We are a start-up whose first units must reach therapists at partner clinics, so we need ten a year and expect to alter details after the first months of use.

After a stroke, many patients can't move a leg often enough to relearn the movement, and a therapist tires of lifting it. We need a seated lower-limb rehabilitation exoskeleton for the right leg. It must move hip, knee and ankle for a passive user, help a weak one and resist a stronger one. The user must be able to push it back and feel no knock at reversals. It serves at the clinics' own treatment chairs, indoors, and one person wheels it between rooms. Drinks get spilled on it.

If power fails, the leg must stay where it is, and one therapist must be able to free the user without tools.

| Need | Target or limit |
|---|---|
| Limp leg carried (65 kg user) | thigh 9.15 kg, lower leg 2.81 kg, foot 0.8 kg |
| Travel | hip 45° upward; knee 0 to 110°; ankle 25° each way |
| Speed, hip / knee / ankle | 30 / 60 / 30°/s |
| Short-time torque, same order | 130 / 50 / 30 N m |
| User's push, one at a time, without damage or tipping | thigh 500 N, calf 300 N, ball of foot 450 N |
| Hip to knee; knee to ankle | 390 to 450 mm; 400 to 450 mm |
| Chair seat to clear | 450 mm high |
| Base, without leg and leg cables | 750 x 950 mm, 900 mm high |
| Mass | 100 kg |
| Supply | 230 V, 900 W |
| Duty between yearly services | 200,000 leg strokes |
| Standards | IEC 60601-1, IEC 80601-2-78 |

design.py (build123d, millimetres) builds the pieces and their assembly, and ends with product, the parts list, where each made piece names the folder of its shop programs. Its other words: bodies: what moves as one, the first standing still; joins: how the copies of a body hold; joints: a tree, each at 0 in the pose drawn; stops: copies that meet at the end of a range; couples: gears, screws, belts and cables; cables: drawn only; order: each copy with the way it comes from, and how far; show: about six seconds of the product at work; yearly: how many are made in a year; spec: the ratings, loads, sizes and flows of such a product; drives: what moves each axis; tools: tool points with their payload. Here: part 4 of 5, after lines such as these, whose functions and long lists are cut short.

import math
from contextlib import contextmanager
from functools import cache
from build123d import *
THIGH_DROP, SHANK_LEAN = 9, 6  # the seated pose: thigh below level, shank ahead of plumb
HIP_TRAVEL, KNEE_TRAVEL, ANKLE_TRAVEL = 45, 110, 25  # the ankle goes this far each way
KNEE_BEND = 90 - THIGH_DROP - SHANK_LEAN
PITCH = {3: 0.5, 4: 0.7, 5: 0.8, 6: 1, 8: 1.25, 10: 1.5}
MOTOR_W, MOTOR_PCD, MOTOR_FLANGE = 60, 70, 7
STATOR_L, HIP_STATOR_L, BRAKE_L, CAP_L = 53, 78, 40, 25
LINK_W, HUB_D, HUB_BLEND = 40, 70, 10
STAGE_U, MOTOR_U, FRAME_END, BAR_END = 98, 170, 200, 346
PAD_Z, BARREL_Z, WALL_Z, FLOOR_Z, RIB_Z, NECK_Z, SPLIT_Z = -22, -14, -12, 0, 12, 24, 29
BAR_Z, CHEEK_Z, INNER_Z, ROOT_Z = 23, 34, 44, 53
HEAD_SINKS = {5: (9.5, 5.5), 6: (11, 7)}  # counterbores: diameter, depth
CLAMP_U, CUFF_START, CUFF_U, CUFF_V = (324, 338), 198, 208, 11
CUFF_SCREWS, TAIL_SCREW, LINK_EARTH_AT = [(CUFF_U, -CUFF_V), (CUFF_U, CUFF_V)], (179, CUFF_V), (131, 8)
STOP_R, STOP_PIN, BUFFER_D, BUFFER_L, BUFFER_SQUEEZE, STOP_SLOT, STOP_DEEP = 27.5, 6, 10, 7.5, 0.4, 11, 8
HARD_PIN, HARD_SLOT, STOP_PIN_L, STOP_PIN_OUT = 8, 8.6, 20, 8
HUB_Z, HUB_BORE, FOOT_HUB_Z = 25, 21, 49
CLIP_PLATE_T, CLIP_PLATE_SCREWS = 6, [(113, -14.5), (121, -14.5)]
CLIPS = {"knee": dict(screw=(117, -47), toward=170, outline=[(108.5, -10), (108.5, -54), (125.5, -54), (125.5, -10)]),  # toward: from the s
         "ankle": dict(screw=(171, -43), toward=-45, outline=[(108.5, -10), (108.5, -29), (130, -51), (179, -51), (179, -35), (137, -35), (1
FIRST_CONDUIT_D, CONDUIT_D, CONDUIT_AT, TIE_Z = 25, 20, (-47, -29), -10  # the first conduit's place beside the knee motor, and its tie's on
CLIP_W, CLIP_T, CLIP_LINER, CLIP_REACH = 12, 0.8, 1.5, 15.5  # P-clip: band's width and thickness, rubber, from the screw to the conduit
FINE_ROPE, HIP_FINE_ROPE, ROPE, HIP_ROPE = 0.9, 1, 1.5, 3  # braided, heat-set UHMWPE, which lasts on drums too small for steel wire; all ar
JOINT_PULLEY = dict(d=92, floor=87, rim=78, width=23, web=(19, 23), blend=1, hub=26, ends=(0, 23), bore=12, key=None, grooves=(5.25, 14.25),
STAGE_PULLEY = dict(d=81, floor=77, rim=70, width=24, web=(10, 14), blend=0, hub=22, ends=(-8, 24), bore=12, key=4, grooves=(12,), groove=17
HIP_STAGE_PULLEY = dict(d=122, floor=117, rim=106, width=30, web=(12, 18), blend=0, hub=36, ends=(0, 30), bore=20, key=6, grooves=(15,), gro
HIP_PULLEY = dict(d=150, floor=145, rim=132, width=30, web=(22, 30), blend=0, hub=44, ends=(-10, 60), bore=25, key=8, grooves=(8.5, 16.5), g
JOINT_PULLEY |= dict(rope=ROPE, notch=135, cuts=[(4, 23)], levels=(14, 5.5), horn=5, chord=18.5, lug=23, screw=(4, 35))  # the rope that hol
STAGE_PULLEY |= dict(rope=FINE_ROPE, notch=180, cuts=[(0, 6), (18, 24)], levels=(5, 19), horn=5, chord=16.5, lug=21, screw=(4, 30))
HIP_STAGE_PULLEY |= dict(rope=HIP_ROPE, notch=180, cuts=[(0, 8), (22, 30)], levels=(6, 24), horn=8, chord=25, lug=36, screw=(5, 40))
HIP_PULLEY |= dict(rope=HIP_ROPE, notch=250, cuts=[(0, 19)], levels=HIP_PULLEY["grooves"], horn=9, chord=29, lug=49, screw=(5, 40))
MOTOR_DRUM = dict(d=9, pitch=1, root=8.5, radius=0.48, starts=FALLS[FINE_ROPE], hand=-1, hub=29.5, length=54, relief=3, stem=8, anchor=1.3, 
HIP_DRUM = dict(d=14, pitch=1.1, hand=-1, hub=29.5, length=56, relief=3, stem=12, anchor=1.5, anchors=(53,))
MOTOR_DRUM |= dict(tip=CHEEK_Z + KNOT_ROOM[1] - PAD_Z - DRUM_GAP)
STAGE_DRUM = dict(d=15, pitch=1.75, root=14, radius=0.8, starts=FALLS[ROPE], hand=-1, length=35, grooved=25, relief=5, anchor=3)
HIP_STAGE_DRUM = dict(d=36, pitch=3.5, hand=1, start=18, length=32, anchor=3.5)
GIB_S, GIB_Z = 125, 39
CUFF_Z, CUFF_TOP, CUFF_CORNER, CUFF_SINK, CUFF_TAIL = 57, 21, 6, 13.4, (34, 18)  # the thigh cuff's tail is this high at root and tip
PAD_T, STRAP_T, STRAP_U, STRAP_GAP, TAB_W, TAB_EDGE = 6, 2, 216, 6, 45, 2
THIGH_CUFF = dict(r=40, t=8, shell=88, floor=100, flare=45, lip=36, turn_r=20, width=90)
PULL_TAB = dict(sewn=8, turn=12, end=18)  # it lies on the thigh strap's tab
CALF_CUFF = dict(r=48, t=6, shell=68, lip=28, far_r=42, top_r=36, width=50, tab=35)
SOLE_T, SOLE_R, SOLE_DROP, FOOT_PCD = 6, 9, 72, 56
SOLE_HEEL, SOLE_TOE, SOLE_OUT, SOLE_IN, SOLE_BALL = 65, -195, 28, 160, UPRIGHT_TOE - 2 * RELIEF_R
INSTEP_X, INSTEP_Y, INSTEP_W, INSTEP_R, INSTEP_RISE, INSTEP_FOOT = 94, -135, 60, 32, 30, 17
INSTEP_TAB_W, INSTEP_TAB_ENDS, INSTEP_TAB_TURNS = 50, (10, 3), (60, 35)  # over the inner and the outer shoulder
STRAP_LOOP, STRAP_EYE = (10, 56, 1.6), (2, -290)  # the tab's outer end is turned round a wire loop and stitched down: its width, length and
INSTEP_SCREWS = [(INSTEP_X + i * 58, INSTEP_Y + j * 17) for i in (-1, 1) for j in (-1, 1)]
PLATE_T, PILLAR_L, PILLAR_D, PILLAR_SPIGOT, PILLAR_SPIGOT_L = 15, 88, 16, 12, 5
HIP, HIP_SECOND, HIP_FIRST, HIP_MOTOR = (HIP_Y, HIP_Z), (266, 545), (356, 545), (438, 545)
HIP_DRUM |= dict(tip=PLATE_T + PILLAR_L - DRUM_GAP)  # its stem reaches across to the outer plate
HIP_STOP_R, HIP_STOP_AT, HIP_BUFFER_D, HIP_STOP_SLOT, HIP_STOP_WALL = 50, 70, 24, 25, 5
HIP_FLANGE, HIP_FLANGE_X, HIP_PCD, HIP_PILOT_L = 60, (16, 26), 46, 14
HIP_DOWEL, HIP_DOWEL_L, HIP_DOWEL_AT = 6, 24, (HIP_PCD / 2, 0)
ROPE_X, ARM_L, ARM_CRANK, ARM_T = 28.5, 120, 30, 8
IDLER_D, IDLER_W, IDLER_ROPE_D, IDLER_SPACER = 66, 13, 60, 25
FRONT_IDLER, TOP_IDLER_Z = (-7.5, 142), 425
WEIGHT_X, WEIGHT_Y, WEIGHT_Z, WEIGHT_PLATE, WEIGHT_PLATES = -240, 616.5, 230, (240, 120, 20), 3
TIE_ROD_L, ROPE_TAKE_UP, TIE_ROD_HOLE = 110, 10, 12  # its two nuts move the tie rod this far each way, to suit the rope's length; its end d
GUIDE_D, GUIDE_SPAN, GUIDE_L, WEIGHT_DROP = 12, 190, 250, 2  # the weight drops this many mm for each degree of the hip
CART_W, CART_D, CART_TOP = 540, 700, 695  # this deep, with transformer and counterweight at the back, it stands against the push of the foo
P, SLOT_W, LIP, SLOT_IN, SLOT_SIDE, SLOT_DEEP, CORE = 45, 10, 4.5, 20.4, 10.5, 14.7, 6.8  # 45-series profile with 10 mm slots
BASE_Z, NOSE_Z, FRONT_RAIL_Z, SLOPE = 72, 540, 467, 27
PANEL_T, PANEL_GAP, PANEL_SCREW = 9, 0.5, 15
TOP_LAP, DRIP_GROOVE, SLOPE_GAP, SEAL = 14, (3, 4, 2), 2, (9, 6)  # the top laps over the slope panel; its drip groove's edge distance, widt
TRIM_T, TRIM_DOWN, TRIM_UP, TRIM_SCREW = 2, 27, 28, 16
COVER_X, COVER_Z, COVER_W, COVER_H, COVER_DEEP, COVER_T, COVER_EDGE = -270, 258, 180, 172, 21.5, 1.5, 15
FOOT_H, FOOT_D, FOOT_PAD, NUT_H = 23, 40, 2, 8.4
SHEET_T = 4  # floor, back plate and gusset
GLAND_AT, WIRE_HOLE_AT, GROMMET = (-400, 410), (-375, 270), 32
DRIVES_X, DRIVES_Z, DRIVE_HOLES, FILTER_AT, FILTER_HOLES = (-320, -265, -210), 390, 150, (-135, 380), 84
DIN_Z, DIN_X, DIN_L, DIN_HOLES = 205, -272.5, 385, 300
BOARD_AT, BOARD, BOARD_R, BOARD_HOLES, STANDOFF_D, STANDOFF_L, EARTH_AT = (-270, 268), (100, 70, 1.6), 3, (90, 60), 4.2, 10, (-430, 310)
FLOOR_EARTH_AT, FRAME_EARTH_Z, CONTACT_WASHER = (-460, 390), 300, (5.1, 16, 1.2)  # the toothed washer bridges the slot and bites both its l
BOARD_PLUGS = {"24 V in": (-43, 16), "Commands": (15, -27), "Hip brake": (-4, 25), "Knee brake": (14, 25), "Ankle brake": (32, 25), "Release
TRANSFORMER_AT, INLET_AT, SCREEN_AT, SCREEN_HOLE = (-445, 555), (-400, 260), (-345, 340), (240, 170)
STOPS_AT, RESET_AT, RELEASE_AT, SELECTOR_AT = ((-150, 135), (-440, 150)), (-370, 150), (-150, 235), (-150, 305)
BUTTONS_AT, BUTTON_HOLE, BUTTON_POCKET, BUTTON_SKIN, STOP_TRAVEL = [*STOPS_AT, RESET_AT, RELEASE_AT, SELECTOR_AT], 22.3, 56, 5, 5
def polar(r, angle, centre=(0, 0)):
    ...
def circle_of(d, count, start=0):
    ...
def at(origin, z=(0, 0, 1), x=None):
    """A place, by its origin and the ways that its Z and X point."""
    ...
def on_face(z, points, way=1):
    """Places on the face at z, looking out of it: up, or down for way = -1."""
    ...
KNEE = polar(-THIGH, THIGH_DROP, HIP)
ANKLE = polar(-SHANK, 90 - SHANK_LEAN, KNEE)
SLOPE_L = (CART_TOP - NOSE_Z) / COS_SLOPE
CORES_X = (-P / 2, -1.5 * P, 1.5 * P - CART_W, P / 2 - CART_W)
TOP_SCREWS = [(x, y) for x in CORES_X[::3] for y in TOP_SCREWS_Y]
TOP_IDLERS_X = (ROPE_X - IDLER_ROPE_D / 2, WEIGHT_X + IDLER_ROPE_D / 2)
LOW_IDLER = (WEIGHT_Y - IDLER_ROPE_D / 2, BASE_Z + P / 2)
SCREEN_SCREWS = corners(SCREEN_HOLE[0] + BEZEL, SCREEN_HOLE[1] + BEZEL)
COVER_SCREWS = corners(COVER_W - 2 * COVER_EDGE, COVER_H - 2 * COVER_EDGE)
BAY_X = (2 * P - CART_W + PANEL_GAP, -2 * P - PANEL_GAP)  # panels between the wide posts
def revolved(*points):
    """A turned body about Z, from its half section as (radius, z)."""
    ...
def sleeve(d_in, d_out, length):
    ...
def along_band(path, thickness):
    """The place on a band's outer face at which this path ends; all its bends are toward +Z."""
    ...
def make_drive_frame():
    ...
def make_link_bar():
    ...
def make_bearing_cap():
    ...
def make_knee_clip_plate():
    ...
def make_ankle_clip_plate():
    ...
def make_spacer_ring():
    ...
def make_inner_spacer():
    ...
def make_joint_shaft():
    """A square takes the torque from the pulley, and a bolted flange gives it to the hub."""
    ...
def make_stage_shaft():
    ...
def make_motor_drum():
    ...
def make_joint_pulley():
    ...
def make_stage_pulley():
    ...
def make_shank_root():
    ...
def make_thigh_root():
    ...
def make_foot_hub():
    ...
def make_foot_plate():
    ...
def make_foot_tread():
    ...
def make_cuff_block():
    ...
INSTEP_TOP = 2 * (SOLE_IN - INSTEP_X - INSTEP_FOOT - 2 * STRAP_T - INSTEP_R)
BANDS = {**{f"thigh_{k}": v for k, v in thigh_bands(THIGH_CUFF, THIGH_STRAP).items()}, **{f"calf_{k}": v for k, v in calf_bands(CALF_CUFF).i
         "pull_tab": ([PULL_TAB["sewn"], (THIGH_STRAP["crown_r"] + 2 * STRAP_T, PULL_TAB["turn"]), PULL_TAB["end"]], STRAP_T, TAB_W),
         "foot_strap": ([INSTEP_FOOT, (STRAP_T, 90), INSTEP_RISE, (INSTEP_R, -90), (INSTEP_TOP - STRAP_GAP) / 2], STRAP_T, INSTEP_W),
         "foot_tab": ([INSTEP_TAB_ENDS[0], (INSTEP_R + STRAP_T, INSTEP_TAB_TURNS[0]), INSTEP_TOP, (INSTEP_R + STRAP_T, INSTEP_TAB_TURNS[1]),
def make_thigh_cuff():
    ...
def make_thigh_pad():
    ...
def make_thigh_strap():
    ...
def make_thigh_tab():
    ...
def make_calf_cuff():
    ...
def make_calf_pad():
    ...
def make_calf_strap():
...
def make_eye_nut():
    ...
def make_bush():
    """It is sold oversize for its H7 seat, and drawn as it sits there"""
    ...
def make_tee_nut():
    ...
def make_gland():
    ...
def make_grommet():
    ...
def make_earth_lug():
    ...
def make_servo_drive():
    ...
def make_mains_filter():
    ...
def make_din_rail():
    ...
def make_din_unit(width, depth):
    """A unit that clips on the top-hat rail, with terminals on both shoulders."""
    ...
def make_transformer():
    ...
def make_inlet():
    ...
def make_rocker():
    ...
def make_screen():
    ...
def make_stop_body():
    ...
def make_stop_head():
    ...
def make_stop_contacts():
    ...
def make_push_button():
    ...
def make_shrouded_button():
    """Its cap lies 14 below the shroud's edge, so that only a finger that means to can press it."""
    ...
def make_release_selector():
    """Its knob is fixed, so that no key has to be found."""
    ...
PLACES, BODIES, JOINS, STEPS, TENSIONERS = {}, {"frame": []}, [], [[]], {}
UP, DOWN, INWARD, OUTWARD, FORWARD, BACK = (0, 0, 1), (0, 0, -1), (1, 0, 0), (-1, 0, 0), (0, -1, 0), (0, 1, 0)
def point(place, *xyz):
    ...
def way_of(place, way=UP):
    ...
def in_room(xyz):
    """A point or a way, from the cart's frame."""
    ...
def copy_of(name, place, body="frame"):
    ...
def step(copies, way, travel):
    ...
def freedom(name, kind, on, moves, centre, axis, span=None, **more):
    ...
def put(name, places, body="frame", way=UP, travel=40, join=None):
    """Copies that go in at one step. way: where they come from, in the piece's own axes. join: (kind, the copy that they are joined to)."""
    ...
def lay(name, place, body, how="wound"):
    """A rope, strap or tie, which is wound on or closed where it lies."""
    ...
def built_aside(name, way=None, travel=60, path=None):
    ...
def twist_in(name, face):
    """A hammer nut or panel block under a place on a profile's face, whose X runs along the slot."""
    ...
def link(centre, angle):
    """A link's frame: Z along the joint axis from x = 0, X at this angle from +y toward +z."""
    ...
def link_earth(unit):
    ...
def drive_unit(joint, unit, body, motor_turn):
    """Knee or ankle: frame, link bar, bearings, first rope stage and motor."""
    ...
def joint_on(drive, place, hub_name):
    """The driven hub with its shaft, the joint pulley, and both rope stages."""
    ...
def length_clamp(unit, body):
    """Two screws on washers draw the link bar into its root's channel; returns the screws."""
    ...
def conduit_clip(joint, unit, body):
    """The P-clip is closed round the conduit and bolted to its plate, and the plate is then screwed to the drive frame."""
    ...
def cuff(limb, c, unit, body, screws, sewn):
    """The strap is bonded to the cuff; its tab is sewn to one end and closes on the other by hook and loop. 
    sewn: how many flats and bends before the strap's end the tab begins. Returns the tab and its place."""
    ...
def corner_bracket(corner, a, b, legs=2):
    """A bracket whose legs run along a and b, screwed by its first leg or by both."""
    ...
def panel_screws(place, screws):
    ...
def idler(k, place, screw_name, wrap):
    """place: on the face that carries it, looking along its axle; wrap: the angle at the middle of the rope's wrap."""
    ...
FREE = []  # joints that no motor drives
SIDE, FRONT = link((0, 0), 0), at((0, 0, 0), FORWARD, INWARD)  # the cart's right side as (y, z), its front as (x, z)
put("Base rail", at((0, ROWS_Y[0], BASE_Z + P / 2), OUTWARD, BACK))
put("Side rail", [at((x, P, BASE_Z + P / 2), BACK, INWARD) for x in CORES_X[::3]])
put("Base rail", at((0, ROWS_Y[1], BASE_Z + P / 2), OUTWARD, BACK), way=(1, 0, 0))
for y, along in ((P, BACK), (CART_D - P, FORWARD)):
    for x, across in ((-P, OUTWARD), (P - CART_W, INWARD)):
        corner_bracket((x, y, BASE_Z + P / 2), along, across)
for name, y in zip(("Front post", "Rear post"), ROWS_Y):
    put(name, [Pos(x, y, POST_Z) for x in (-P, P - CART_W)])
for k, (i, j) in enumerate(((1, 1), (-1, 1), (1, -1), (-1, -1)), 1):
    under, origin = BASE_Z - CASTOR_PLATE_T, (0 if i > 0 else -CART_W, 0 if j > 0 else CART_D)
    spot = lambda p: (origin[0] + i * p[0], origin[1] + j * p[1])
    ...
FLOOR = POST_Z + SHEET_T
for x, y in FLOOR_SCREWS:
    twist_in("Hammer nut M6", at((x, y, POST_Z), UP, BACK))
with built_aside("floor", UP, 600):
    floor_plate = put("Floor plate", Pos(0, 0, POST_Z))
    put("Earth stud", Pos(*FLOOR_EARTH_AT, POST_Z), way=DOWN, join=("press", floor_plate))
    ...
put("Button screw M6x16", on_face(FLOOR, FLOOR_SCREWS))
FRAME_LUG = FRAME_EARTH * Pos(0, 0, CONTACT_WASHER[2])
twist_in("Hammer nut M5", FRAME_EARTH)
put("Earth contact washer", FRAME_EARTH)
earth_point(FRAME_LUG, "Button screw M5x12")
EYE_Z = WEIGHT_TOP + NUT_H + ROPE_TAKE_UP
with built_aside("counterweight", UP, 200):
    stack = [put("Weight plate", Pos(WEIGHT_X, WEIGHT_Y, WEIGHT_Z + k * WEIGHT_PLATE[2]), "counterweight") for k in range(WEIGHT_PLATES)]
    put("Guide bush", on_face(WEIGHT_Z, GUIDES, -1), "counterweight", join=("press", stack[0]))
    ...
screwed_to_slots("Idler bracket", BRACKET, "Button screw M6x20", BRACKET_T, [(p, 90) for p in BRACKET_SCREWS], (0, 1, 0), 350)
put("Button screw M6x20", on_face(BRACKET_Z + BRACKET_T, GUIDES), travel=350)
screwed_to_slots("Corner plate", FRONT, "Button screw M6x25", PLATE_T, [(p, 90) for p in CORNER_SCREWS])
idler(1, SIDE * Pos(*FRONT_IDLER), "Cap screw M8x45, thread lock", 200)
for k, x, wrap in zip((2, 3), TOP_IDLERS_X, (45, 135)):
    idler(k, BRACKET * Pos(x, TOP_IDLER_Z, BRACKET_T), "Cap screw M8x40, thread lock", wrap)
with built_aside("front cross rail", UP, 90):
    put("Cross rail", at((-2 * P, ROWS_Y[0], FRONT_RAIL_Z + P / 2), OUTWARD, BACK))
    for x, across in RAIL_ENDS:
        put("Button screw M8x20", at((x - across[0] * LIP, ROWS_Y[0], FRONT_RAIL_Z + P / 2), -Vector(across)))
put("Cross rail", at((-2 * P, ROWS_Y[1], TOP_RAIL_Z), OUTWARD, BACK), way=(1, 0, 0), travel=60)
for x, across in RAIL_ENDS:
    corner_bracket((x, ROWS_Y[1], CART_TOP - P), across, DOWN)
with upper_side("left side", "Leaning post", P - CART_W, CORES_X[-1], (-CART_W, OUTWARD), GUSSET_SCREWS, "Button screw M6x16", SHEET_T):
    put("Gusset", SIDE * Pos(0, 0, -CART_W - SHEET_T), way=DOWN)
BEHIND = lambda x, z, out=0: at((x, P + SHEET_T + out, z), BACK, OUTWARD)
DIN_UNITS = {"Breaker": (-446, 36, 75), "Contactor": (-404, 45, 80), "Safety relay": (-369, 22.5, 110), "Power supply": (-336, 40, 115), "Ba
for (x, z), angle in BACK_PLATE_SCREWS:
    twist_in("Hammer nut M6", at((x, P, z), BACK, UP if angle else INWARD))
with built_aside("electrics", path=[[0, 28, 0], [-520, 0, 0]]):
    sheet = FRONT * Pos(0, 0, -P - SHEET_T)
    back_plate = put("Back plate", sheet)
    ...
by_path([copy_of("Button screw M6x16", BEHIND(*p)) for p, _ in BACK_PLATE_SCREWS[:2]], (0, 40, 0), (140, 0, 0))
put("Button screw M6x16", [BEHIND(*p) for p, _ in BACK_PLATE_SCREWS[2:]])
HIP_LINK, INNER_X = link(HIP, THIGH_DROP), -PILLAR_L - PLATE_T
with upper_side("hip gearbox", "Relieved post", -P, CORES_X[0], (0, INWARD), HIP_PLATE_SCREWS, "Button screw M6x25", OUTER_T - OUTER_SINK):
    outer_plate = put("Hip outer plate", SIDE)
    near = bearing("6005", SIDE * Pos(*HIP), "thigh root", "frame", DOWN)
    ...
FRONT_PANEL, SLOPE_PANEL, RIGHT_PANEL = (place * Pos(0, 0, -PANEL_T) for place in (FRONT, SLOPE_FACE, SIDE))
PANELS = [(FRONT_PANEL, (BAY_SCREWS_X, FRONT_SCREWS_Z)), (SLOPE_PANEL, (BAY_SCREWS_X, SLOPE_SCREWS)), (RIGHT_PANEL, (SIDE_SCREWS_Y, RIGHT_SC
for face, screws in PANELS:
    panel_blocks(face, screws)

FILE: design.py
cover_screws = [(COVER_X + x, COVER_Z + z) for x, z in COVER_SCREWS]
with built_aside("front panel", FORWARD, 40):
    front_panel = put("Front panel", FRONT_PANEL)
    put("Tee nut", [FRONT_PANEL * p for p in on_face(0, cover_screws, -1)], join=("press", front_panel))
    put("Conduit gland", FRONT * Pos(*GLAND_AT))
    put("Gland nut", FRONT_PANEL * on_face(0, [GLAND_AT], -1)[0])
slope_panel = put("Slope panel", SLOPE_PANEL)
put("Top seal", SLOPE_PANEL * at((BAY_X[0], SLOPE_L - SLOPE_GAP, PANEL_T / 2), BACK, INWARD), join=("glue", slope_panel))
put("Right panel", RIGHT_PANEL, travel=70)
twist_in("Hammer nut M8", SIDE * Pos(*LOW_IDLER))
idler(4, SIDE * Pos(*LOW_IDLER), "Cap screw M8x45, thread lock", 315)
with built_aside("rear panel", BACK, 40):
    put("Rear panel", FRONT * Pos(0, 0, -CART_D))
    inlet = at((INLET_AT[0], CART_D, INLET_AT[1]), BACK, OUTWARD)
    step([copy_of("Mains inlet", inlet), copy_of("Mains rocker", inlet * Pos(0, ROCKER_Y, 2) * Rot(0, -9, 0))], BACK, 45)
    put("Wood screw 3x12", [inlet * Pos(i * INLET_SCREWS / 2, 0, 3) for i in (-1, 1)])
put("Left panel", SIDE * Pos(0, 0, -CART_W), way=DOWN)
for face, screws in PANELS:
    panel_screws(face, screws)
put("Cover spacer", [FRONT * Pos(*p) for p in cover_screws])
put("Front cover", at((COVER_X, -COVER_DEEP, COVER_Z), BACK, INWARD), way=DOWN)
put("Button screw M5x30", [FRONT * Pos(*p, COVER_DEEP) for p in cover_screws])
TRIM_FOOT = NOSE_Z - TRIM_DOWN - 0.4
for x in CORES_X[::3]:
    twist_in("Hammer nut M6", at((x, 0, TRIM_FOOT + TRIM_DOWN - TRIM_SCREW), FORWARD, UP))
put("Nose trim", at((0, -TRIM_T, TRIM_FOOT), BACK, UP) * Pos(0, -CART_W), way=DOWN)
put("Button screw M6x16", [FRONT * Pos(x, TRIM_FOOT + TRIM_DOWN - TRIM_SCREW, TRIM_T) for x in CORES_X[::3]])
BUMPER = FRONT * Pos(-108, FRONT_RAIL_Z + P / 2)
twist_in("Hammer nut M6", BUMPER)
put("Bumper", BUMPER)
corner_bracket((-222, 0, BASE_Z + P / 2), OUTWARD, FORWARD, legs=1)  # its free leg stands out of the base rail
TOP = CART_TOP + PANEL_T
for x, y in TOP_SCREWS:
    twist_in("Hammer nut M6", at((x, y, CART_TOP), UP, BACK))
with built_aside("top panel", UP, 60):
    put("Top panel", Pos(0, 0, CART_TOP))
    put("Touch screen", Pos(*SCREEN_AT, TOP), travel=50)
    put("Washer M4", [Pos(*SCREEN_AT) * p for p in on_face(CART_TOP, SCREEN_SCREWS, -1)])
    put("Button screw M4x16", [Pos(*SCREEN_AT) * p for p in on_face(CART_TOP - 1, SCREEN_SCREWS, -1)])
    put("Reset button", Pos(*RESET_AT, TOP), travel=50)
    put("Brake release button", Pos(*RELEASE_AT, TOP), travel=50)
    put("Release selector", Pos(*SELECTOR_AT, TOP), travel=55)
    for k, p in enumerate(STOPS_AT, 1):
        step([copy_of("Stop button body", Pos(*p, TOP)), copy_of("Stop button head", Pos(*p, TOP), f"stop button {k}")], UP, 30)
        FREE.append(freedom(f"stop button {k}", "slide", "frame", f"stop button {k}", (*p, TOP), DOWN, (0, STOP_TRAVEL), holds_by=[f"Stop button body-{k}", f"Stop button head-{k}"]))
    put("Button nut", on_face(TOP - BUTTON_SKIN, BUTTONS_AT, -1))
    put("Stop button contacts", on_face(TOP, STOPS_AT), way=DOWN)
put("Button screw M6x20", on_face(TOP, TOP_SCREWS))

# ---- The leg
KNEE_UNIT, SHANK_LINK, ANKLE_UNIT, FOOT_LINK = link(KNEE, THIGH_DROP), link(KNEE, 90 - SHANK_LEAN), link(ANKLE, 90 - SHANK_LEAN), link(ANKLE, 90)
put("Hip dowel", HIP_LINK * Pos(*HIP_DOWEL_AT, HIP_FLANGE_X[0]), "thigh root", join=("press", hip_shafts[0]))
put("Balance arm", HIP_LINK * Pos(0, 0, HIP_FLANGE_X[1]), "thigh root")
put("Thigh root", HIP_LINK, "thigh root")
put("Cap screw M6x30", [HIP_LINK * p for p in on_face(ROOT_Z - HEAD_SINKS[6][1], circle_of(HIP_PCD, 6, 30))], "thigh root")
with built_aside("knee", way_of(KNEE_UNIT, (-1, 0, 0)), 130):
    knee = drive_unit("knee", KNEE_UNIT, "thigh", 0)
    joint_on(knee, SHANK_LINK, "Shank root")
THIGH_CLAMP = length_clamp(KNEE_UNIT, "thigh")

SOLE = Pos(0, ANKLE[0], ANKLE[1] - SOLE_DROP)
with built_aside("ankle", way_of(ANKLE_UNIT, (-1, 0, 0)), 70):
    ankle = drive_unit("ankle", ANKLE_UNIT, "shank", -90)
    joint_on(ankle, FOOT_LINK, "Foot hub")
    foot_plate = put("Foot plate", SOLE, "foot", INWARD)
    put("Button screw M5x14, thread lock", [FOOT_LINK * p for p in on_face(FOOT_HUB_Z + SOLE_T, circle_of(FOOT_PCD, 4, 45))], "foot")
    put("Foot tread", SOLE * Pos(0, 0, SOLE_T), "foot", join=("glue", foot_plate))
    halves = [put("Foot strap", SOLE * Pos(INSTEP_X, INSTEP_Y, SOLE_T) * Rot(0, 0, turn) * Pos(INSTEP_X - SOLE_IN, -INSTEP_W / 2), "foot") for turn in (0, 180)]
    put("Washer M4", [SOLE * p for p in on_face(SOLE_T + STRAP_T, INSTEP_SCREWS)], "foot")
    put("Button screw M4x8, thread lock", [SOLE * p for p in on_face(SOLE_T + STRAP_T + 1, INSTEP_SCREWS)], "foot")
    inner_end, outer_end = [SOLE * at((INSTEP_X + i * INSTEP_TOP / 2, INSTEP_Y, SOLE_T + 2 * STRAP_T + INSTEP_RISE), DOWN, (-i, 0, 0)) * Rot(0, turn, 0) * Pos(-run, 0, -INSTEP_R - 2 * STRAP_T) for i, turn, run in zip((1, -1), INSTEP_TAB_TURNS, INSTEP_TAB_ENDS)]
    tab = put("Foot tab", inner_end * Pos(0, -INSTEP_TAB_W / 2), "foot", DOWN, join=("sew", halves[1]))  # it closes on the other half by hook and loop, and is drawn closed
    JOINS.append([tab, lay("Strap loop", outer_end * Pos(STRAP_LOOP[2] - STRAP_LOOP[0] / 2 - STRAP_EYE[0], 0, -STRAP_EYE[0]), "foot", "threaded"), "tie"])
SHANK_CLAMP = length_clamp(ANKLE_UNIT, "shank")
for j in (-1, 1):
    put("Cap screw M4x8", SHANK_LINK * at((-GIB_S, j * (LINK_W / 2 + 8), GIB_Z), (0, j, 0)), "shank root")
conduit_clip("knee", KNEE_UNIT, "thigh")
conduit_clip("ankle", ANKLE_UNIT, "shank")
thigh_tab, tab_place = cuff("Thigh", THIGH_CUFF, KNEE_UNIT, "thigh", [*CUFF_SCREWS, TAIL_SCREW], 3)
put("Pull tab", tab_place * along_band(BANDS["thigh_tab"][0][:-2], STRAP_T) * Pos(-PULL_TAB["sewn"], 0, -STRAP_T), "thigh", DOWN, join=("sew", thigh_tab))
cuff("Calf", CALF_CUFF, ANKLE_UNIT, "shank", CUFF_SCREWS, 1)
ENCODER_PLUG, POWER_PLUG = (40, 36, 14), (13, 20, 12)
KNEE_PLUGS = [KNEE_UNIT * at((MOTOR_U - MOTOR_W / 2 - t / 2, v, z), (-1, 0, 0), (0, -math.sin(math.radians(tilt)), math.cos(math.radians(tilt)))) for t, v, z, tilt in ((ENCODER_PLUG[2], 4, -42, 20), (POWER_PLUG[2], -8, -76, 5))]
ANKLE_PLUGS = [ANKLE_UNIT * at((MOTOR_U, -MOTOR_W / 2 - t / 2, z), (0, -1, 0), DOWN) for t, z in ((ENCODER_PLUG[2], -66), (POWER_PLUG[2], -96))]
for plugs, body in ((KNEE_PLUGS, "thigh"), (ANKLE_PLUGS, "shank")):
    for name, place in zip(("Encoder plug", "Power plug"), plugs):
        put(name, place, body, travel=8)
CAP_Z = PAD_Z - MOTOR_FLANGE - STATOR_L - BRAKE_L
JOINS.append([lay("Cable tie", KNEE_UNIT * Pos(MOTOR_U, 0, CAP_Z + TIE_Z), "thigh", "tied"), "Motor encoder-1", "tie"])


# ======== Wiring. Rails: 230 V 10 A from the fused inlet through the 1 kVA isolating transformer, whose secondary has one end earthed, then the leakage breaker and the filter;
# 230 V 4 A through the contactor to the three drives; 24 V 3.2 A from the power supply to controller, screen and safety relay, which go off with the mains, and to the battery unit, which feeds only the brake board.
# The battery unit switches itself off a minute after the mains, and so keeps its charge; the release button's second pole starts it again, and keeps it on while the button is held.
# Hip motor 2.6 A (7.8 A peak) on the 400 W drive; knee and ankle motors 1.6 A (4.7 A peak) on the 200 W drives: each by a shielded 600 V lead
# of 6 x 0.5 mm2 (three phases, earth, brake pair), 7.5 across, and a 6 mm encoder lead to the same drive. Brakes 24 V 0.3 A each from the brake board, switched by the drives' outputs.
# Both stop buttons lie in both channels of the safety relay, which a power cut drops too. It drops the contactor, both safe-torque-off inputs of every drive and the brakes' supply,
# so the brakes close even if a transistor on the board has failed; the reset button re-arms it. The controller tries each brake against its motor at every start.
# It stops when a motor's torque departs from what the leg's weight asks, as when a rope parts or the leg meets something. The hip drive presses down with 30 N m at most, and not at all in its last 10 degrees.
# When the knee has held more than its motor's rated torque for ten seconds, the controller closes the knee's brake; the motor takes the load up again before the brake opens.
# To free the user, the therapist turns the selector's knob to hip, knee or ankle and holds the shrouded button down. That one brake opens, on the battery if need be,
# and its drive's dynamic brake shorts the motor, so that the limp leg sinks at about 8 degrees a second at the hip and 35 at the knee.
# Back plate, floor plate and frame each have an earth wire from the inlet, and each drive frame has one from its motor's plug.

def lead(d, finish, *points):
    """A cable through points (body, [x, y, z]); a bare point is on the cart."""
    points = [p if isinstance(p[0], str) else ("frame", list(p)) for p in points]
    ways = [(Vector(points[min(k + 1, len(points) - 1)][1]) - Vector(points[max(k - 1, 0)][1])).normalized() for k in range(len(points))]
    return {"d": d, "finish": finish, "through": [[body, in_room(p), in_room(way)] for (body, p), way in zip(points, ways)]}


def terminal(name, row, across=0):
    """The two points by which a wire leaves the upper (1) or lower (-1) terminals of a unit on the rail."""
    x, _, depth = DIN_UNITS[name]
    return [(x + across, P + SHEET_T + depth - 18 + out, DIN_Z + row * 35) for out in (0, 25)]


def drive_plug(k, i, j):
    return [(DRIVES_X[k] + 10 * i, P + SHEET_T + 135 + out, DRIVES_Z + 35 * j) for out in (0, 28)]


def board_plug(name, dx, dz):
    """From a plug on the brake board to its place in the back plate's grommet, and through it."""
    (x, z), (hole_x, hole_z) = [a + b for a, b in zip(BOARD_AT, BOARD_PLUGS[name])], WIRE_HOLE_AT
    face = P + SHEET_T - STANDOFF_L - BOARD[2]
    return [(x, face - 1, z), (x, face - 12, z), (x - 12, face - 18, z + dz / 2), (hole_x + 22, face - 17, hole_z + dz), *[(hole_x + dx, y, hole_z + dz) for y in (P - 2, P + 30)]]


def wire(d, finish, start, between, end):
    return lead(d, finish, *start, *between, *end[::-1])


def on_thigh(*p):
    return "thigh", point(KNEE_UNIT, *p)


def on_shank(*p):
    return "shank", point(ANKLE_UNIT, *p)


def plug_end(place, body, way, out, size):
    return body, point(place, 0, way * (size[1] / 2 + 4 + out), 0)


def in_clip(joint, run):
    """A point on the conduit's axis, so far from the middle of its P-clip."""
    clip = CLIPS[joint]
    return *polar(run, clip["toward"] + 90, polar(CLIP_REACH, clip["toward"], clip["screw"])), WALL_Z - CLIP_PLATE_T - CLIP_RISE


def in_conduit(points, across=0, up=0):
    return [(body, (x + across, y, z + up)) for body, (x, y, z) in points]


def from_drive(k, i, finish, *beyond):
    """A motor or encoder lead from drive k, through grommet, gland and the first conduit, and on."""
    across, up = 3.8 * i, 7.6 * k - 3.8
    return lead(ENCODER_LEAD if i > 0 else MOTOR_LEAD, finish, *drive_plug(k, i, 1), *[GLAND(y, across, up) for y in (170, P + 25, 0)], *in_conduit(FIRST_CONDUIT, across, up), *beyond)


BLACK, GREY, EARTH = "black rubber", "grey plastic", "#8fb030 plastic"
MOTOR_LEAD, ENCODER_LEAD = 7.5, 6
GLAND = lambda y, dx=0, dz=0: (GLAND_AT[0] + dx, y, GLAND_AT[1] + dz)
INLET_END = lambda dx: [(INLET_AT[0] + dx, CART_D - 24 - out, INLET_AT[1]) for out in (0, 40)]
FILTER_END = lambda j, dx=0: [(FILTER_AT[0] + dx, P + SHEET_T + 30 + out, FILTER_AT[1] + 25 * j) for out in (0, 30)]
TRANSFORMER_END = lambda dx: [(TRANSFORMER_AT[0] + dx, TRANSFORMER_AT[1] - 40, FLOOR + 70 + out) for out in (0, 30)]
BUTTON_END = lambda p, deep: [(*p, TOP - deep - out) for out in (0, 40)]
HIP_CAP_X = INNER_X - MOTOR_FLANGE - HIP_STATOR_L - BRAKE_L
HIP_MOTOR_END = lambda dx, out: [(HIP_CAP_X + dx, HIP_MOTOR[0] - out - more, HIP_MOTOR[1]) for more in (0, 40)]
FIRST_CONDUIT = [*[("frame", p) for p in (GLAND(-36), GLAND(-80, -5, -5), (-425, -135, 425), (-425, -170, 490), (-385, -165, 555))],  # this loop is the slack for the hip's lift
                 *[("thigh", p) for p in ((-325, -140, 575), (-270, -125, 560), (-226, -128, 540), (-182, -131, 509))], *[on_thigh(MOTOR_U + CONDUIT_AT[0], CONDUIT_AT[1], z) for z in (CAP_Z + TIE_Z, -82)]]
# The second conduit is 650 long between its clips, and leaves the knee's clip plumb: its loop keeps a radius of 3.5 diameters or more from the straight to the bent knee, at each length of the shank.
SECOND_CONDUIT = [*[on_thigh(*in_clip("knee", run)) for run in (-8, 8)], *[("thigh", p) for p in ((-29, -150, 445), (-19, -143, 387))],
                  *[("shank", p) for p in ((-1, -114, 315), (13, -76, 247), (23, -57, 172), (31, -84, 121), (33, -139, 105), (19, -189, 131), (-8, -204, 181), (-29, -213, 235))],
                  *[on_shank(*in_clip("ankle", run)) for run in (-8, 8)]]
round_idler = lambda centre, angles: [polar(IDLER_ROPE_D / 2, a, centre) for a in angles]
CABLES = [
    lead(FIRST_CONDUIT_D, "black plastic", *in_conduit(FIRST_CONDUIT)),
    lead(CONDUIT_D, "black plastic", *in_conduit(SECOND_CONDUIT)),  # conduit, 15 inside, for the ankle's two leads
    from_drive(0, 1, "#d9695c plastic", on_thigh(130, -24, -58), plug_end(KNEE_PLUGS[0], "thigh", -1, 0, ENCODER_PLUG)),
    from_drive(0, -1, "#2f6b4a plastic", plug_end(KNEE_PLUGS[1], "thigh", -1, 0, POWER_PLUG)),
    from_drive(1, 1, BLACK, on_thigh(121, -25, -56), on_thigh(108, -25, -35), *in_conduit(SECOND_CONDUIT, 4), *[on_shank(*p) for p in ((204, -44, -32), (204, -52, -56), (168, -54, -64), (132, -52, -64))], plug_end(ANKLE_PLUGS[0], "shank", -1, 0, ENCODER_PLUG)),
    from_drive(1, -1, BLACK, on_thigh(120, -32, -60), on_thigh(106, -29, -43), *in_conduit(SECOND_CONDUIT, -3.2), *[on_shank(*p) for p in ((200, -48, -42), (198, -58, -70), (170, -54, -90), (140, -50, -94))], plug_end(ANKLE_PLUGS[1], "shank", -1, 0, POWER_PLUG)),
    lead(ENCODER_LEAD, BLACK, on_thigh(MOTOR_U + 7, 36, CAP_Z - 2), on_thigh(MOTOR_U + 9, 36, CAP_Z + 35), on_thigh(MOTOR_U + 6, 37, -45), on_thigh(MOTOR_U - 15, 42, -27), plug_end(KNEE_PLUGS[0], "thigh", 1, 0, ENCODER_PLUG)),  # knee encoder
    lead(MOTOR_LEAD, BLACK, on_thigh(MOTOR_U - 5, 35, CAP_Z + 14), on_thigh(MOTOR_U - 10, 36, -78), on_thigh(MOTOR_U - 32, 32, -70), plug_end(KNEE_PLUGS[1], "thigh", 1, 0, POWER_PLUG)),  # knee motor and brake
    lead(ENCODER_LEAD, BLACK, on_shank(MOTOR_U + 36, 7, CAP_Z - 2), on_shank(MOTOR_U + 38, 10, CAP_Z + 30), on_shank(MOTOR_U + 48, -2, -58), on_shank(MOTOR_U + 66, -18, -34), on_shank(MOTOR_U + 52, -36, -48), plug_end(ANKLE_PLUGS[0], "shank", 1, 0, ENCODER_PLUG)),  # ankle encoder
    lead(MOTOR_LEAD, BLACK, on_shank(MOTOR_U + 35, -5, CAP_Z + 14), on_shank(MOTOR_U + 40, -12, -72), on_shank(MOTOR_U + 60, -24, -46), on_shank(MOTOR_U + 50, -40, -72), plug_end(ANKLE_PLUGS[1], "shank", 1, 0, POWER_PLUG)),  # ankle motor and brake
    wire(MOTOR_LEAD, BLACK, drive_plug(2, -1, 1), [(-225, 310, 500)], HIP_MOTOR_END(7, 39)),  # hip motor and brake
    wire(ENCODER_LEAD, BLACK, drive_plug(2, 1, 1), [(-245, 300, 490)], HIP_MOTOR_END(-11, 40)),  # hip encoder
    lead(2.5, EARTH, ("thigh", point(link_earth(KNEE_UNIT), 0, 18, 2.8)), on_thigh(132, -22, -17), on_thigh(136, -33, -45), on_thigh(135, -31, -72), plug_end(KNEE_PLUGS[1], "thigh", -1, 0, POWER_PLUG)),  # earth of the knee's drive frame
    lead(2.5, EARTH, ("shank", point(link_earth(ANKLE_UNIT), 0, 18, 2.8)), on_shank(132, -21, -22), on_shank(133, -34, -60), on_shank(140, -38, -92), plug_end(ANKLE_PLUGS[1], "shank", -1, 0, POWER_PLUG)),  # and of the ankle's
    wire(8, BLACK, INLET_END(-5), [(-435, 570, 265)], TRANSFORMER_END(-15)),
    *[wire(3, EARTH, INLET_END(6), [between], [point(face, 0, 18 + along, 2.8 + out) for along, out in ((0, 0), (16, 8), (30, 40))])
      for face, between in ((BEHIND(*EARTH_AT), (-440, 380, 340)), (Pos(*FLOOR_EARTH_AT, FLOOR), (-420, 490, 260)), (FRAME_LUG, (-400, 595, 285)))],  # earth: back plate, floor plate and frame each have their own point
    wire(7, BLACK, TRANSFORMER_END(15), [(-430, 440, 235), (-440, 220, 180)], terminal("Breaker", -1)),
    wire(3, EARTH, terminal("Breaker", -1, -11), [(-480, 150, 230)], [point(BEHIND(*EARTH_AT), 0, 18 + along, 2.8 + out) for along, out in ((0, 0), (16, 8), (25, 45))]),  # earths the secondary, ahead of the breaker
    wire(7, BLACK, terminal("Breaker", 1), [(-400, 215, 275), (-250, 230, 290)], FILTER_END(-1)),
    wire(7, BLACK, FILTER_END(1, 8), [(-160, 230, 310), (-360, 205, 290)], terminal("Contactor", 1)),
    wire(5, BLACK, FILTER_END(1, -8), [(-170, 215, 290)], terminal("Power supply", 1)),
    *[wire(6, BLACK, terminal("Contactor", -1, 11 * k - 11), [(-370, 215, 230 + 8 * k)], drive_plug(k, -1, -1)) for k in range(3)],  # mains to each drive
    *[wire(5, GREY, terminal("Motion controller", 1, 22 * k - 44), [(-200 + 20 * k, 205, 290)], drive_plug(k, 1, -1)) for k in range(3)],  # fieldbus to each drive
    wire(4, GREY, terminal("Power supply", -1, 11), [], terminal("Battery unit", -1, -44)),  # charges the battery
    wire(4, GREY, terminal("Power supply", -1), [(-265, 200, 155)], terminal("Motion controller", -1, -44)),
    wire(4, GREY, terminal("Power supply", -1, -11), [(-355, 190, 160)], terminal("Safety relay", -1, 5)),
    wire(4, GREY, terminal("Safety relay", -1, -5), [], terminal("Contactor", 1, 15)),
    wire(4, GREY, terminal("Battery unit", 1, -44), [(-340, 185, 265), (-372, 150, 272)], board_plug("24 V in", -5, 0)),  # 24 V to the brake board
    wire(4, GREY, terminal("Safety relay", 1, -5), [(-380, 150, 278)], board_plug("Safety", 5, 0)),  # the brakes' supply, out to the relay's contacts and back
    wire(5, GREY, terminal("Safety relay", 1, -5), [(-350, 205, 300)], drive_plug(0, 1, -1)),  # both safe-torque-off channels and 24 V for the brake outputs; it is looped on to the other two drives, and drawn to the first only
    wire(4, GREY, drive_plug(0, 1, -1), [(-370, 190, 310)], board_plug("Commands", 3, -6)),  # the three drives' brake outputs, in one lead that is drawn to the first drive only
    *[wire(3, BLACK, drive_plug(k, -1, 1), [(-360 + 4 * k, 200, 380), (-378 + 4 * k, 150, 295)], board_plug(f"{joint} brake", 4 * k - 4, 7)) for k, joint in enumerate(("Knee", "Ankle", "Hip"))],  # each motor lead's brake pair
    wire(3, GREY, BUTTON_END(RELEASE_AT, 38), [(-375, 205, 480), (-380, 150, 284)], board_plug("Release", -1, -9)),  # the feed to the release button
    wire(3, GREY, BUTTON_END(RELEASE_AT, 38), [], BUTTON_END(SELECTOR_AT, 45)),  # and on to the selector
    wire(4, GREY, BUTTON_END(SELECTOR_AT, 45), [(-380, 215, 480), (-384, 150, 290)], board_plug("Release", -4, -6)),  # one core for each brake
    wire(3, GREY, BUTTON_END(RELEASE_AT, 38), [(-180, 260, 430), (-215, 225, 290)], terminal("Battery unit", 1, 44)),  # the release button's second pole, to the battery unit's start input
    *[wire(5, GREY, BUTTON_END(p, 47), [(-365, 235, 480), (-366, 225, 300)], terminal("Safety relay", 1, 5)) for p in STOPS_AT],
    wire(4, GREY, BUTTON_END(RESET_AT, 38), [(-372, 225, 480), (-365, 220, 300)], terminal("Safety relay", 1)),
    wire(6, GREY, BUTTON_END(SCREEN_AT, 40), [(-240, 270, 420)], terminal("Motion controller", 1, 33)),  # screen: 24 V and network
    lead(2, "stainless steel", *[("thigh root", point(HIP_LINK, ARM_EYE[0] + u, ARM_EYE[1] + v, HIP_FLANGE_X[1] + out)) for u, v, out in ((0, -4, ARM_T), (0, -4, -2), (-12, -20, -3))], *[(ROPE_X, *p) for p in round_idler(FRONT_IDLER, (140, 185, 230, 265)) + round_idler(LOW_IDLER, (265, 315, 360))],
         *[(x, WEIGHT_Y, z) for x, z in round_idler((TOP_IDLERS_X[0], TOP_IDLER_Z), (0, 45, 90)) + round_idler((TOP_IDLERS_X[1], TOP_IDLER_Z), (90, 135, 180))], ("counterweight", [WEIGHT_X, WEIGHT_Y, EYE_Z + 45])),
]

ROPES = {"Joint rope": (ROPE, JOINT_PULLEY, STAGE_DRUM, STAGE_U, 5), "Motor rope": (FINE_ROPE, STAGE_PULLEY, MOTOR_DRUM, MOTOR_U - STAGE_U, 8),
         "Hip output rope": (HIP_ROPE, HIP_PULLEY, HIP_STAGE_DRUM, math.dist(HIP, HIP_SECOND), 2), "Hip stage rope": (HIP_ROPE, HIP_STAGE_PULLEY, HIP_STAGE_DRUM, math.dist(HIP_SECOND, HIP_FIRST), 3),
         "Hip motor rope": (HIP_FINE_ROPE, HIP_STAGE_PULLEY, HIP_DRUM, math.dist(HIP_FIRST, HIP_MOTOR), 6)}  # rope, pulley, drum, span, turns each side
GROOVE_APEX = 0.76  # of the 60 degree groove, in pitches under the crest; the rope's middle lies one diameter above it
RATIOS = {name: (p["floor"] + d) / (drum["root"] + d if "root" in drum else drum["d"] - 2 * GROOVE_APEX * drum["pitch"] + 2 * d) for name, (d, p, drum, _, _) in ROPES.items()}
LEG_RATIO, HIP_RATIO = RATIOS["Joint rope"] * RATIOS["Motor rope"], RATIOS["Hip output rope"] * RATIOS["Hip stage rope"] * RATIOS["Hip motor rope"]


def copies(name, piece):
    return [place * piece for place in PLACES[name]]


if __name__ == "__main__":
    assembly = Compound(children=[
        *copies("Drive frame", make_drive_frame()),  # Drive frame
        *copies("Link bar", make_link_bar()),  # Link bar
        *copies("Bearing cap", make_bearing_cap()),  # Bearing cap
        *copies("Knee clip plate", make_knee_clip_plate()),  # Knee clip plate
        *copies("Ankle clip plate", make_ankle_clip_plate()),  # Ankle clip plate
        *copies("Joint pulley", make_joint_pulley()),  # Joint pulley
        *copies("Stage pulley", make_stage_pulley()),  # Stage pulley
        *copies("Thigh root", make_thigh_root()),  # Thigh root
        *copies("Shank root", make_shank_root()),  # Shank root
        *copies("Foot hub", make_foot_hub()),  # Foot hub
        *copies("Cuff block", make_cuff_block()),  # Cuff block
        *copies("Hip outer plate", make_hip_outer_plate()),  # Hip outer plate
        *copies("Hip inner plate", make_hip_inner_plate()),  # Hip inner plate
        *copies("Hip pulley", make_hip_pulley()),  # Hip pulley
        *copies("Hip stage pulley", make_hip_stage_pulley()),  # Hip stage pulley

        *copies("Corner plate", make_corner_plate()),  # Corner plate
        *copies("Gusset", make_gusset()),  # Gusset
        *copies("Joint shaft", make_joint_shaft()),  # Joint shaft
        *copies("Stage shaft", make_stage_shaft()),  # Stage shaft
        *copies("Motor drum", make_motor_drum()),  # Motor drum
        *copies("Spacer ring", make_spacer_ring()),  # Spacer ring
        *copies("Inner spacer", make_inner_spacer()),  # Inner spacer
        *copies("Hip shaft", make_hip_shaft()),  # Hip shaft
        *copies("Hip stage shaft", make_hip_stage_shaft()),  # Hip stage shaft
        *copies("Hip drum", make_hip_drum()),  # Hip drum
        *copies("Hip sleeve", make_hip_sleeve()),  # Hip sleeve
        *copies("Hip pillar", make_hip_pillar()),  # Hip pillar
        *copies("Idler spacer", make_idler_spacer()),  # Idler spacer
        *copies("Guide rod", make_guide_rod()),  # Guide rod
        *copies("Foot plate", make_foot_plate()),  # Foot plate
        *copies("Thigh cuff", make_thigh_cuff()),  # Thigh cuff
        *copies("Calf cuff", make_calf_cuff()),  # Calf cuff
        *copies("Nose trim", make_nose_trim()),  # Nose trim
        *copies("Front cover", make_front_cover()),  # Front cover
        *copies("Base rail", make_base_rail()),  # Base rail
        *copies("Side rail", make_side_rail()),  # Side rail
        *copies("Cross rail", make_cross_rail()),  # Cross rail
        *copies("Top rail", make_top_rail()),  # Top rail
        *copies("Front post", make_front_post()),  # Front post
        *copies("Rear post", make_rear_post()),  # Rear post
        *copies("Leaning post", make_leaning_post()),  # Leaning post
        *copies("Relieved post", make_relieved_post()),  # Relieved post
        *copies("Balance arm", make_balance_arm()),  # Balance arm
        *copies("Idler bracket", make_idler_bracket()),  # Idler bracket
        *copies("Rope keeper", make_rope_keeper()),  # Rope keeper
        *copies("Castor plate", make_castor_plate()),  # Castor plate
        *copies("Mirrored castor plate", make_mirrored_castor_plate()),  # Mirrored castor plate
        *copies("Weight plate", make_weight_plate()),  # Weight plate
        *copies("Floor plate", make_floor_plate()),  # Floor plate
        *copies("Back plate", make_back_plate()),  # Back plate
        *copies("Front panel", make_front_panel()),  # Front panel
        *copies("Slope panel", make_slope_panel()),  # Slope panel
        *copies("Rear panel", make_rear_panel()),  # Rear panel
        *copies("Left panel", make_left_panel()),  # Left panel
        *copies("Right panel", make_right_panel()),  # Right panel
        *copies("Top panel", make_top_panel()),  # Top panel
        *copies("Idler", make_idler()),  # Idler
        *copies("Thigh strap", make_thigh_strap()),  # Thigh strap
        *copies("Thigh tab", make_thigh_tab()),  # Thigh tab
        *copies("Calf strap", make_calf_strap()),  # Calf strap
        *copies("Calf tab", make_calf_tab()),  # Calf tab
        *copies("Pull tab", make_pull_tab()),  # Pull tab
        *copies("Foot strap", make_foot_strap()),  # Foot strap
        *copies("Foot tab", make_foot_tab()),  # Foot tab
        *copies("Thigh pad", make_thigh_pad()),  # Thigh pad
        *copies("Calf pad", make_calf_pad()),  # Calf pad
        *copies("Foot tread", make_foot_tread()),  # Foot tread
        *copies("Brake board", make_brake_board()),  # Brake board
        *copies("Motor flange", make_motor_flange()),  # Motor flange
        *copies("Motor stator", make_motor_stator(STATOR_L)),  # Motor stator
        *copies("Motor brake", make_motor_brake()),  # Motor brake
        *copies("Motor encoder", make_motor_cap()),  # Motor encoder
        *copies("Motor rotor", make_motor_rotor(STATOR_L)),  # Motor rotor
        *copies("Hip motor flange", make_motor_flange()),  # Hip motor flange
        *copies("Hip motor stator", make_motor_stator(HIP_STATOR_L)),  # Hip motor stator
        *copies("Hip motor brake", make_motor_brake()),  # Hip motor brake
        *copies("Hip motor encoder", make_motor_cap()),  # Hip motor encoder
        *copies("Hip motor rotor", make_motor_rotor(HIP_STATOR_L)),  # Hip motor rotor
        *copies("Joint rope", make_rope(*ROPES["Joint rope"])),  # Joint rope
        *copies("Motor rope", make_rope(*ROPES["Motor rope"])),  # Motor rope
        *copies("Hip output rope", make_rope(*ROPES["Hip output rope"])),  # Hip output rope
        *copies("Hip stage rope", make_rope(*ROPES["Hip stage rope"])),  # Hip stage rope
        *copies("Hip motor rope", make_rope(*ROPES["Hip motor rope"])),  # Hip motor rope
        *copies("Joint rope end", make_rope_end(*ROPES["Joint rope"][:2])),  # Joint rope end
        *copies("Motor rope end", make_rope_end(*ROPES["Motor rope"][:2])),  # Motor rope end
        *copies("Hip output rope end", make_rope_end(*ROPES["Hip output rope"][:2])),  # Hip output rope end
        *copies("Hip stage rope end", make_rope_end(*ROPES["Hip stage rope"][:2])),  # Hip stage rope end
        *copies("Hip motor rope end", make_rope_end(*ROPES["Hip motor rope"][:2])),  # Hip motor rope end
        *copies("Bearing 608 inner ring", make_inner_ring("608")),  # Bearing 608 inner ring
        *copies("Bearing 608 outer ring", make_outer_ring("608")),  # Bearing 608 outer ring
        *copies("Bearing 696 inner ring", make_inner_ring("696")),  # Bearing 696 inner ring
        *copies("Bearing 696 outer ring", make_outer_ring("696")),  # Bearing 696 outer ring
        *copies("Bearing 6000 inner ring", make_inner_ring("6000")),  # Bearing 6000 inner ring
        *copies("Bearing 6000 outer ring", make_outer_ring("6000")),  # Bearing 6000 outer ring
        *copies("Bearing 6002 inner ring", make_inner_ring("6002")),  # Bearing 6002 inner ring
        *copies("Bearing 6002 outer ring", make_outer_ring("6002")),  # Bearing 6002 outer ring
        *copies("Bearing 6004 inner ring", make_inner_ring("6004")),  # Bearing 6004 inner ring
        *copies("Bearing 6004 outer ring", make_outer_ring("6004")),  # Bearing 6004 outer ring
        *copies("Bearing 6005 inner ring", make_inner_ring("6005")),  # Bearing 6005 inner ring
        *copies("Bearing 6005 outer ring", make_outer_ring("6005")),  # Bearing 6005 outer ring
        *copies("Bearing 6201 inner ring", make_inner_ring("6201")),  # Bearing 6201 inner ring
        *copies("Bearing 6201 outer ring", make_outer_ring("6201")),  # Bearing 6201 outer ring
        *copies("Bearing 6204 inner ring", make_inner_ring("6204")),  # Bearing 6204 inner ring
        *copies("Bearing 6204 outer ring", make_outer_ring("6204")),  # Bearing 6204 outer ring
        *copies("Cap screw M8x20, thread lock", make_cap_screw(8, 20)),  # Cap screw M8x20, thread lock
        *copies("Cap screw M8x45, thread lock", make_cap_screw(8, 45)),  # Cap screw M8x45, thread lock
        *copies("Cap screw M8x40, thread lock", make_cap_screw(8, 40)),  # Cap screw M8x40, thread lock
        *copies("Cap screw M5x16", make_cap_screw(5, 16)),  # Cap screw M5x16
        *copies("Cap screw M6x30", make_cap_screw(6, 30)),  # Cap screw M6x30
        *copies("Cap screw M5x20", make_cap_screw(5, 20)),  # Cap screw M5x20
        *copies("Cap screw M4x8", make_cap_screw(4, 8)),  # Cap screw M4x8
        *copies("Cap screw M5x16, 12.9", make_cap_screw(5, 16)),  # Cap screw M5x16, 12.9
        *copies("Cap screw M4x35, thread lock", make_cap_screw(4, 35)),  # Cap screw M4x35, thread lock
        *copies("Cap screw M4x30, thread lock", make_cap_screw(4, 30)),  # Cap screw M4x30, thread lock
        *copies("Cap screw M5x40, thread lock", make_cap_screw(5, 40)),  # Cap screw M5x40, thread lock
        *copies("Button screw M8x20", make_button_screw(8, 20)),  # Button screw M8x20
        *copies("Button screw M6x16", make_button_screw(6, 16)),  # Button screw M6x16
        *copies("Button screw M6x25", make_button_screw(6, 25)),  # Button screw M6x25
        *copies("Button screw M3x6", make_button_screw(3, 6)),  # Button screw M3x6
        *copies("Button screw M4x8", make_button_screw(4, 8)),  # Button screw M4x8
        *copies("Button screw M4x8, thread lock", make_button_screw(4, 8)),  # Button screw M4x8, thread lock
        *copies("Button screw M4x6", make_button_screw(4, 6)),  # Button screw M4x6
        *copies("Button screw M4x12", make_button_screw(4, 12)),  # Button screw M4x12
        *copies("Button screw M5x14, thread lock", make_button_screw(5, 14)),  # Button screw M5x14, thread lock
        *copies("Button screw M5x12", make_button_screw(5, 12)),  # Button screw M5x12
        *copies("Button screw M4x16", make_button_screw(4, 16)),  # Button screw M4x16
        *copies("Button screw M5x30", make_button_screw(5, 30)),  # Button screw M5x30
        *copies("Button screw M6x20", make_button_screw(6, 20)),  # Button screw M6x20
        *copies("Button screw M5x12, thread lock", make_button_screw(5, 12)),  # Button screw M5x12, thread lock
        *copies("Countersunk screw M4x10", make_sunk_screw(4, 10)),  # Countersunk screw M4x10
        *copies("Countersunk screw M6x30", make_sunk_screw(6, 30)),  # Countersunk screw M6x30
        *copies("Countersunk screw M8x80", make_sunk_screw(8, 80)),  # Countersunk screw M8x80
        *copies("Set screw M4x8, thread lock", make_set_screw(4, 8)),  # Set screw M4x8, thread lock
        *copies("Set screw M4x5, thread lock", make_set_screw(4, 5)),  # Set screw M4x5, thread lock
        *copies("Wood screw 3x12", make_sunk_screw(3, 12, 1.9)),  # Wood screw 3x12
        *copies("Nut M10", make_nut(10, 16, NUT_H)),  # Nut M10
        *copies("Nut M10, thread lock", make_nut(10, 16, NUT_H)),  # Nut M10, thread lock
        *copies("Dowel 5x16", make_pin(5, 16)),  # Dowel 5x16
        *copies("Key 4", make_key(4)),  # Key 4
        *copies("Key 6", make_key(6)),  # Key 6
        *copies("Key 8", make_key(8)),  # Key 8
        *copies("Circlip 12", make_circlip(12)),  # Circlip 12
        *copies("Circlip 20", make_circlip(20)),  # Circlip 20
        *copies("Bore circlip 22", make_bore_circlip()),  # Bore circlip 22
        *copies("Clevis M4", make_clevis(4)),  # Clevis M4
        *copies("Clevis M5", make_clevis(5)),  # Clevis M5
        *copies("Disc springs C8", make_spring_stack(FINE_ROPE, 4)),  # Disc springs C8
        *copies("Disc springs C8, nested", make_spring_stack(ROPE, 4)),  # Disc springs C8, nested
        *copies("Disc springs C10", make_spring_stack(HIP_FINE_ROPE, 5)),  # Disc springs C10
        *copies("Disc springs B10", make_spring_stack(HIP_ROPE, 5)),  # Disc springs B10
        *copies("Hammer nut M5", make_hammer_nut(5)),  # Hammer nut M5
        *copies("Hammer nut M6", make_hammer_nut(6)),  # Hammer nut M6
        *copies("Hammer nut M8", make_hammer_nut(8)),  # Hammer nut M8
        *copies("Stop pin", make_pin(STOP_PIN, STOP_PIN_L)),  # Stop pin
        *copies("Hard stop pin", make_pin(HARD_PIN, STOP_PIN_L)),  # Hard stop pin
        *copies("Hip dowel", make_pin(HIP_DOWEL, HIP_DOWEL_L)),  # Hip dowel
        *copies("Earth stud", revolved((0, 0), (2.5, 0), (2.5, 11.4), (1.9, 12), (0, 12))),  # Earth stud
        *copies("Earth lug", make_earth_lug()),  # Earth lug
        *copies("Earth lock washer", sleeve(5.3, 10, 0.6)),  # Earth lock washer
        *copies("Earth contact washer", sleeve(*CONTACT_WASHER)),  # Earth contact washer
        *copies("Nut M5", make_nut(5, 8, 4.7)),  # Nut M5
        *copies("Tie rod", revolved((0, 0), (0, -TIE_ROD_L), (5, -TIE_ROD_L), (5, 0))),  # Tie rod
        *copies("Standoff", sleeve(3, STANDOFF_D, STANDOFF_L)),  # Standoff
        *copies("Washer M4", sleeve(4.3, 12, 1)),  # Washer M4
        *copies("Washer M6", sleeve(6.4, 12, 1.6)),  # Washer M6
        *copies("Washer 5x20", sleeve(5.3, 20, 1.5)),  # Washer 5x20
        *copies("Washer 8x30", sleeve(8.4, 30, 1.5)),  # Washer 8x30
        *copies("Shim 25", sleeve(25, 35, 1)),  # Shim 25
        *copies("Stop buffer", sleeve(0.97 * STOP_PIN, BUFFER_D, BUFFER_L)),  # Stop buffer
        *copies("Hip buffer", sleeve(0.97 * PILLAR_D, HIP_BUFFER_D, PILLAR_L - 1)),  # Hip buffer
        *copies("Weight buffer", sleeve(0.97 * GUIDE_D, 30, 15)),  # Weight buffer
        *copies("Guide bush", make_bush()),  # Guide bush
        *copies("Eye nut, thread lock", make_eye_nut()),  # Eye nut, thread lock
        *copies("Corner bracket", make_corner_bracket()),  # Corner bracket
        *copies("Panel block", make_panel_block()),  # Panel block
        *copies("Castor stem", make_castor_stem()),  # Castor stem
        *copies("Castor hood", make_castor_hood()),  # Castor hood
        *copies("Castor left wheel", make_castor_wheel(1)),  # Castor left wheel
        *copies("Castor right wheel", make_castor_wheel(-1)),  # Castor right wheel
        *copies("Foot stud", make_foot_stud()),  # Foot stud
        *copies("Foot base", make_foot_base()),  # Foot base
        *copies("Foot pad", make_foot_pad()),  # Foot pad
        *copies("Top seal", make_top_seal()),  # Top seal
        *copies("Bumper", make_bumper()),  # Bumper
        *copies("Tee nut", make_tee_nut()),  # Tee nut
        *copies("Cover spacer", sleeve(5.3, 10, COVER_DEEP - COVER_T)),  # Cover spacer
        *copies("Cuff spacer", sleeve(6.4, 15, CUFF_Z - INNER_Z)),  # Cuff spacer
        *copies("Conduit gland", make_gland()),  # Conduit gland
        *copies("Gland nut", make_nut(32, 41, 7)),  # Gland nut
        *copies("Grommet", make_grommet()),  # Grommet
        *copies("P-clip band", make_clip_band()),  # P-clip band
        *copies("P-clip liner", make_clip_liner()),  # P-clip liner
        *copies("Cable tie", make_cable_tie()),  # Cable tie
        *copies("Strap loop", make_strap_loop()),  # Strap loop
        *copies("Encoder plug", make_plug(*ENCODER_PLUG)),  # Encoder plug
        *copies("Power plug", make_plug(*POWER_PLUG)),  # Power plug
        *copies("Hip servo drive", make_servo_drive()),  # Hip servo drive
        *copies("Servo drive", make_servo_drive()),  # Servo drive
        *copies("Mains filter", make_mains_filter()),  # Mains filter
        *copies("Mounting rail", make_din_rail()),  # Mounting rail
        *copies("Breaker", make_din_unit(*DIN_UNITS["Breaker"][1:])),  # Breaker
        *copies("Contactor", make_din_unit(*DIN_UNITS["Contactor"][1:])),  # Contactor
        *copies("Safety relay", make_din_unit(*DIN_UNITS["Safety relay"][1:])),  # Safety relay
        *copies("Power supply", make_din_unit(*DIN_UNITS["Power supply"][1:])),  # Power supply
        *copies("Battery unit", make_din_unit(*DIN_UNITS["Battery unit"][1:])),  # Battery unit
        *copies("Motion controller", make_din_unit(*DIN_UNITS["Motion controller"][1:])),  # Motion controller
        *copies("Transformer", make_transformer()),  # Transformer
        *copies("Mains inlet", make_inlet()),  # Mains inlet
        *copies("Mains rocker", make_rocker()),  # Mains rocker
        *copies("Touch screen", make_screen()),  # Touch screen
        *copies("Stop button body", make_stop_body()),  # Stop button body
        *copies("Stop button head", make_stop_head()),  # Stop button head
        *copies("Stop button contacts", make_stop_contacts()),  # Stop button contacts
        *copies("Reset button", make_push_button()),  # Reset button
        *copies("Brake release button", make_shrouded_button()),  # Brake release button
        *copies("Release selector", make_release_selector()),  # Release selector
        *copies("Button nut", sleeve(22, 29, 6)),  # Button nut
    ])


# ======== The product

def made(material, finish, *names):
    return {name: {"folder": name.lower().replace(" ", "_"), "material": material, "finish": finish} for name in names}


def bought(what, material, finish, grams=None, *threads, **more):
    return {"bought": what, "material": material, "finish": finish, **({"grams": grams} if grams else {}), **({"threads": list(threads)} if threads else {}), **more}


def thread(male, d, start, end, pitch=None):
    return {"male": male, "d": d, "pitch": pitch or PITCH[d], "from": list(start), "to": list(end)}


def servo_motor(prefix, watts, torque, stator_grams, rotor_grams):
    what = f"AC servo motor 60 mm, {watts} W, {torque} N m, 3000 rpm, 230 V, with 17-bit multi-turn absolute encoder and 24 V holding brake 1.3 N m"
    return {f"{prefix} flange": bought(what, "aluminium", "aluminium", 75), f"{prefix} stator": bought(what, "electrical steel", "black paint", stator_grams), f"{prefix} brake": bought(what, "steel", "aluminium", 420),
            f"{prefix} encoder": bought(what, "pa6", "black plastic", 90), f"{prefix} rotor": bought(what, "steel", "bright steel", rotor_grams)}


def hinge(name, on, moves, centre, axis, span=None, **more):
    return freedom(name, "hinge", on, moves, (0, *centre), axis, span, **more)


def length_slide(name, on, moves, unit, length, lengths, bar, root_copy, **more):
    """Set by hand, and held by friction where the two clamp screws draw the bar against its root."""
    return freedom(name, "slide", on, moves, point(unit, CLAMP_U[0], 0, INNER_Z), way_of(unit, (-1, 0, 0)), [end - length for end in lengths], holds_by=[bar, root_copy], **more)


def stage_joints(joint, drive, axis):
    return [hinge(f"{joint} {part}", drive["body"], f"{joint} {part}", point(drive["unit"], u, 0, 0)[1:], axis) for part, u in (("stage", STAGE_U), ("rotor", MOTOR_U))]


def rope_stage(follows, drive, drum, wheel, rope):
    return {"follows": follows, "drive": drive, "between": [drum, wheel], "belt": rope}


def leg_stages(joint, drive):
    return [rope_stage(f"{joint} stage", joint, drive["shaft"], drive["pulley"], drive["ropes"][0]), rope_stage(f"{joint} rotor", f"{joint} stage", drive["drum"], drive["wheel"], drive["ropes"][1])]


KNEE_RANGE, ANKLE_RANGE = [-KNEE_BEND, KNEE_TRAVEL - KNEE_BEND], [SHANK_LEAN - ANKLE_TRAVEL, SHANK_LEAN + ANKLE_TRAVEL]
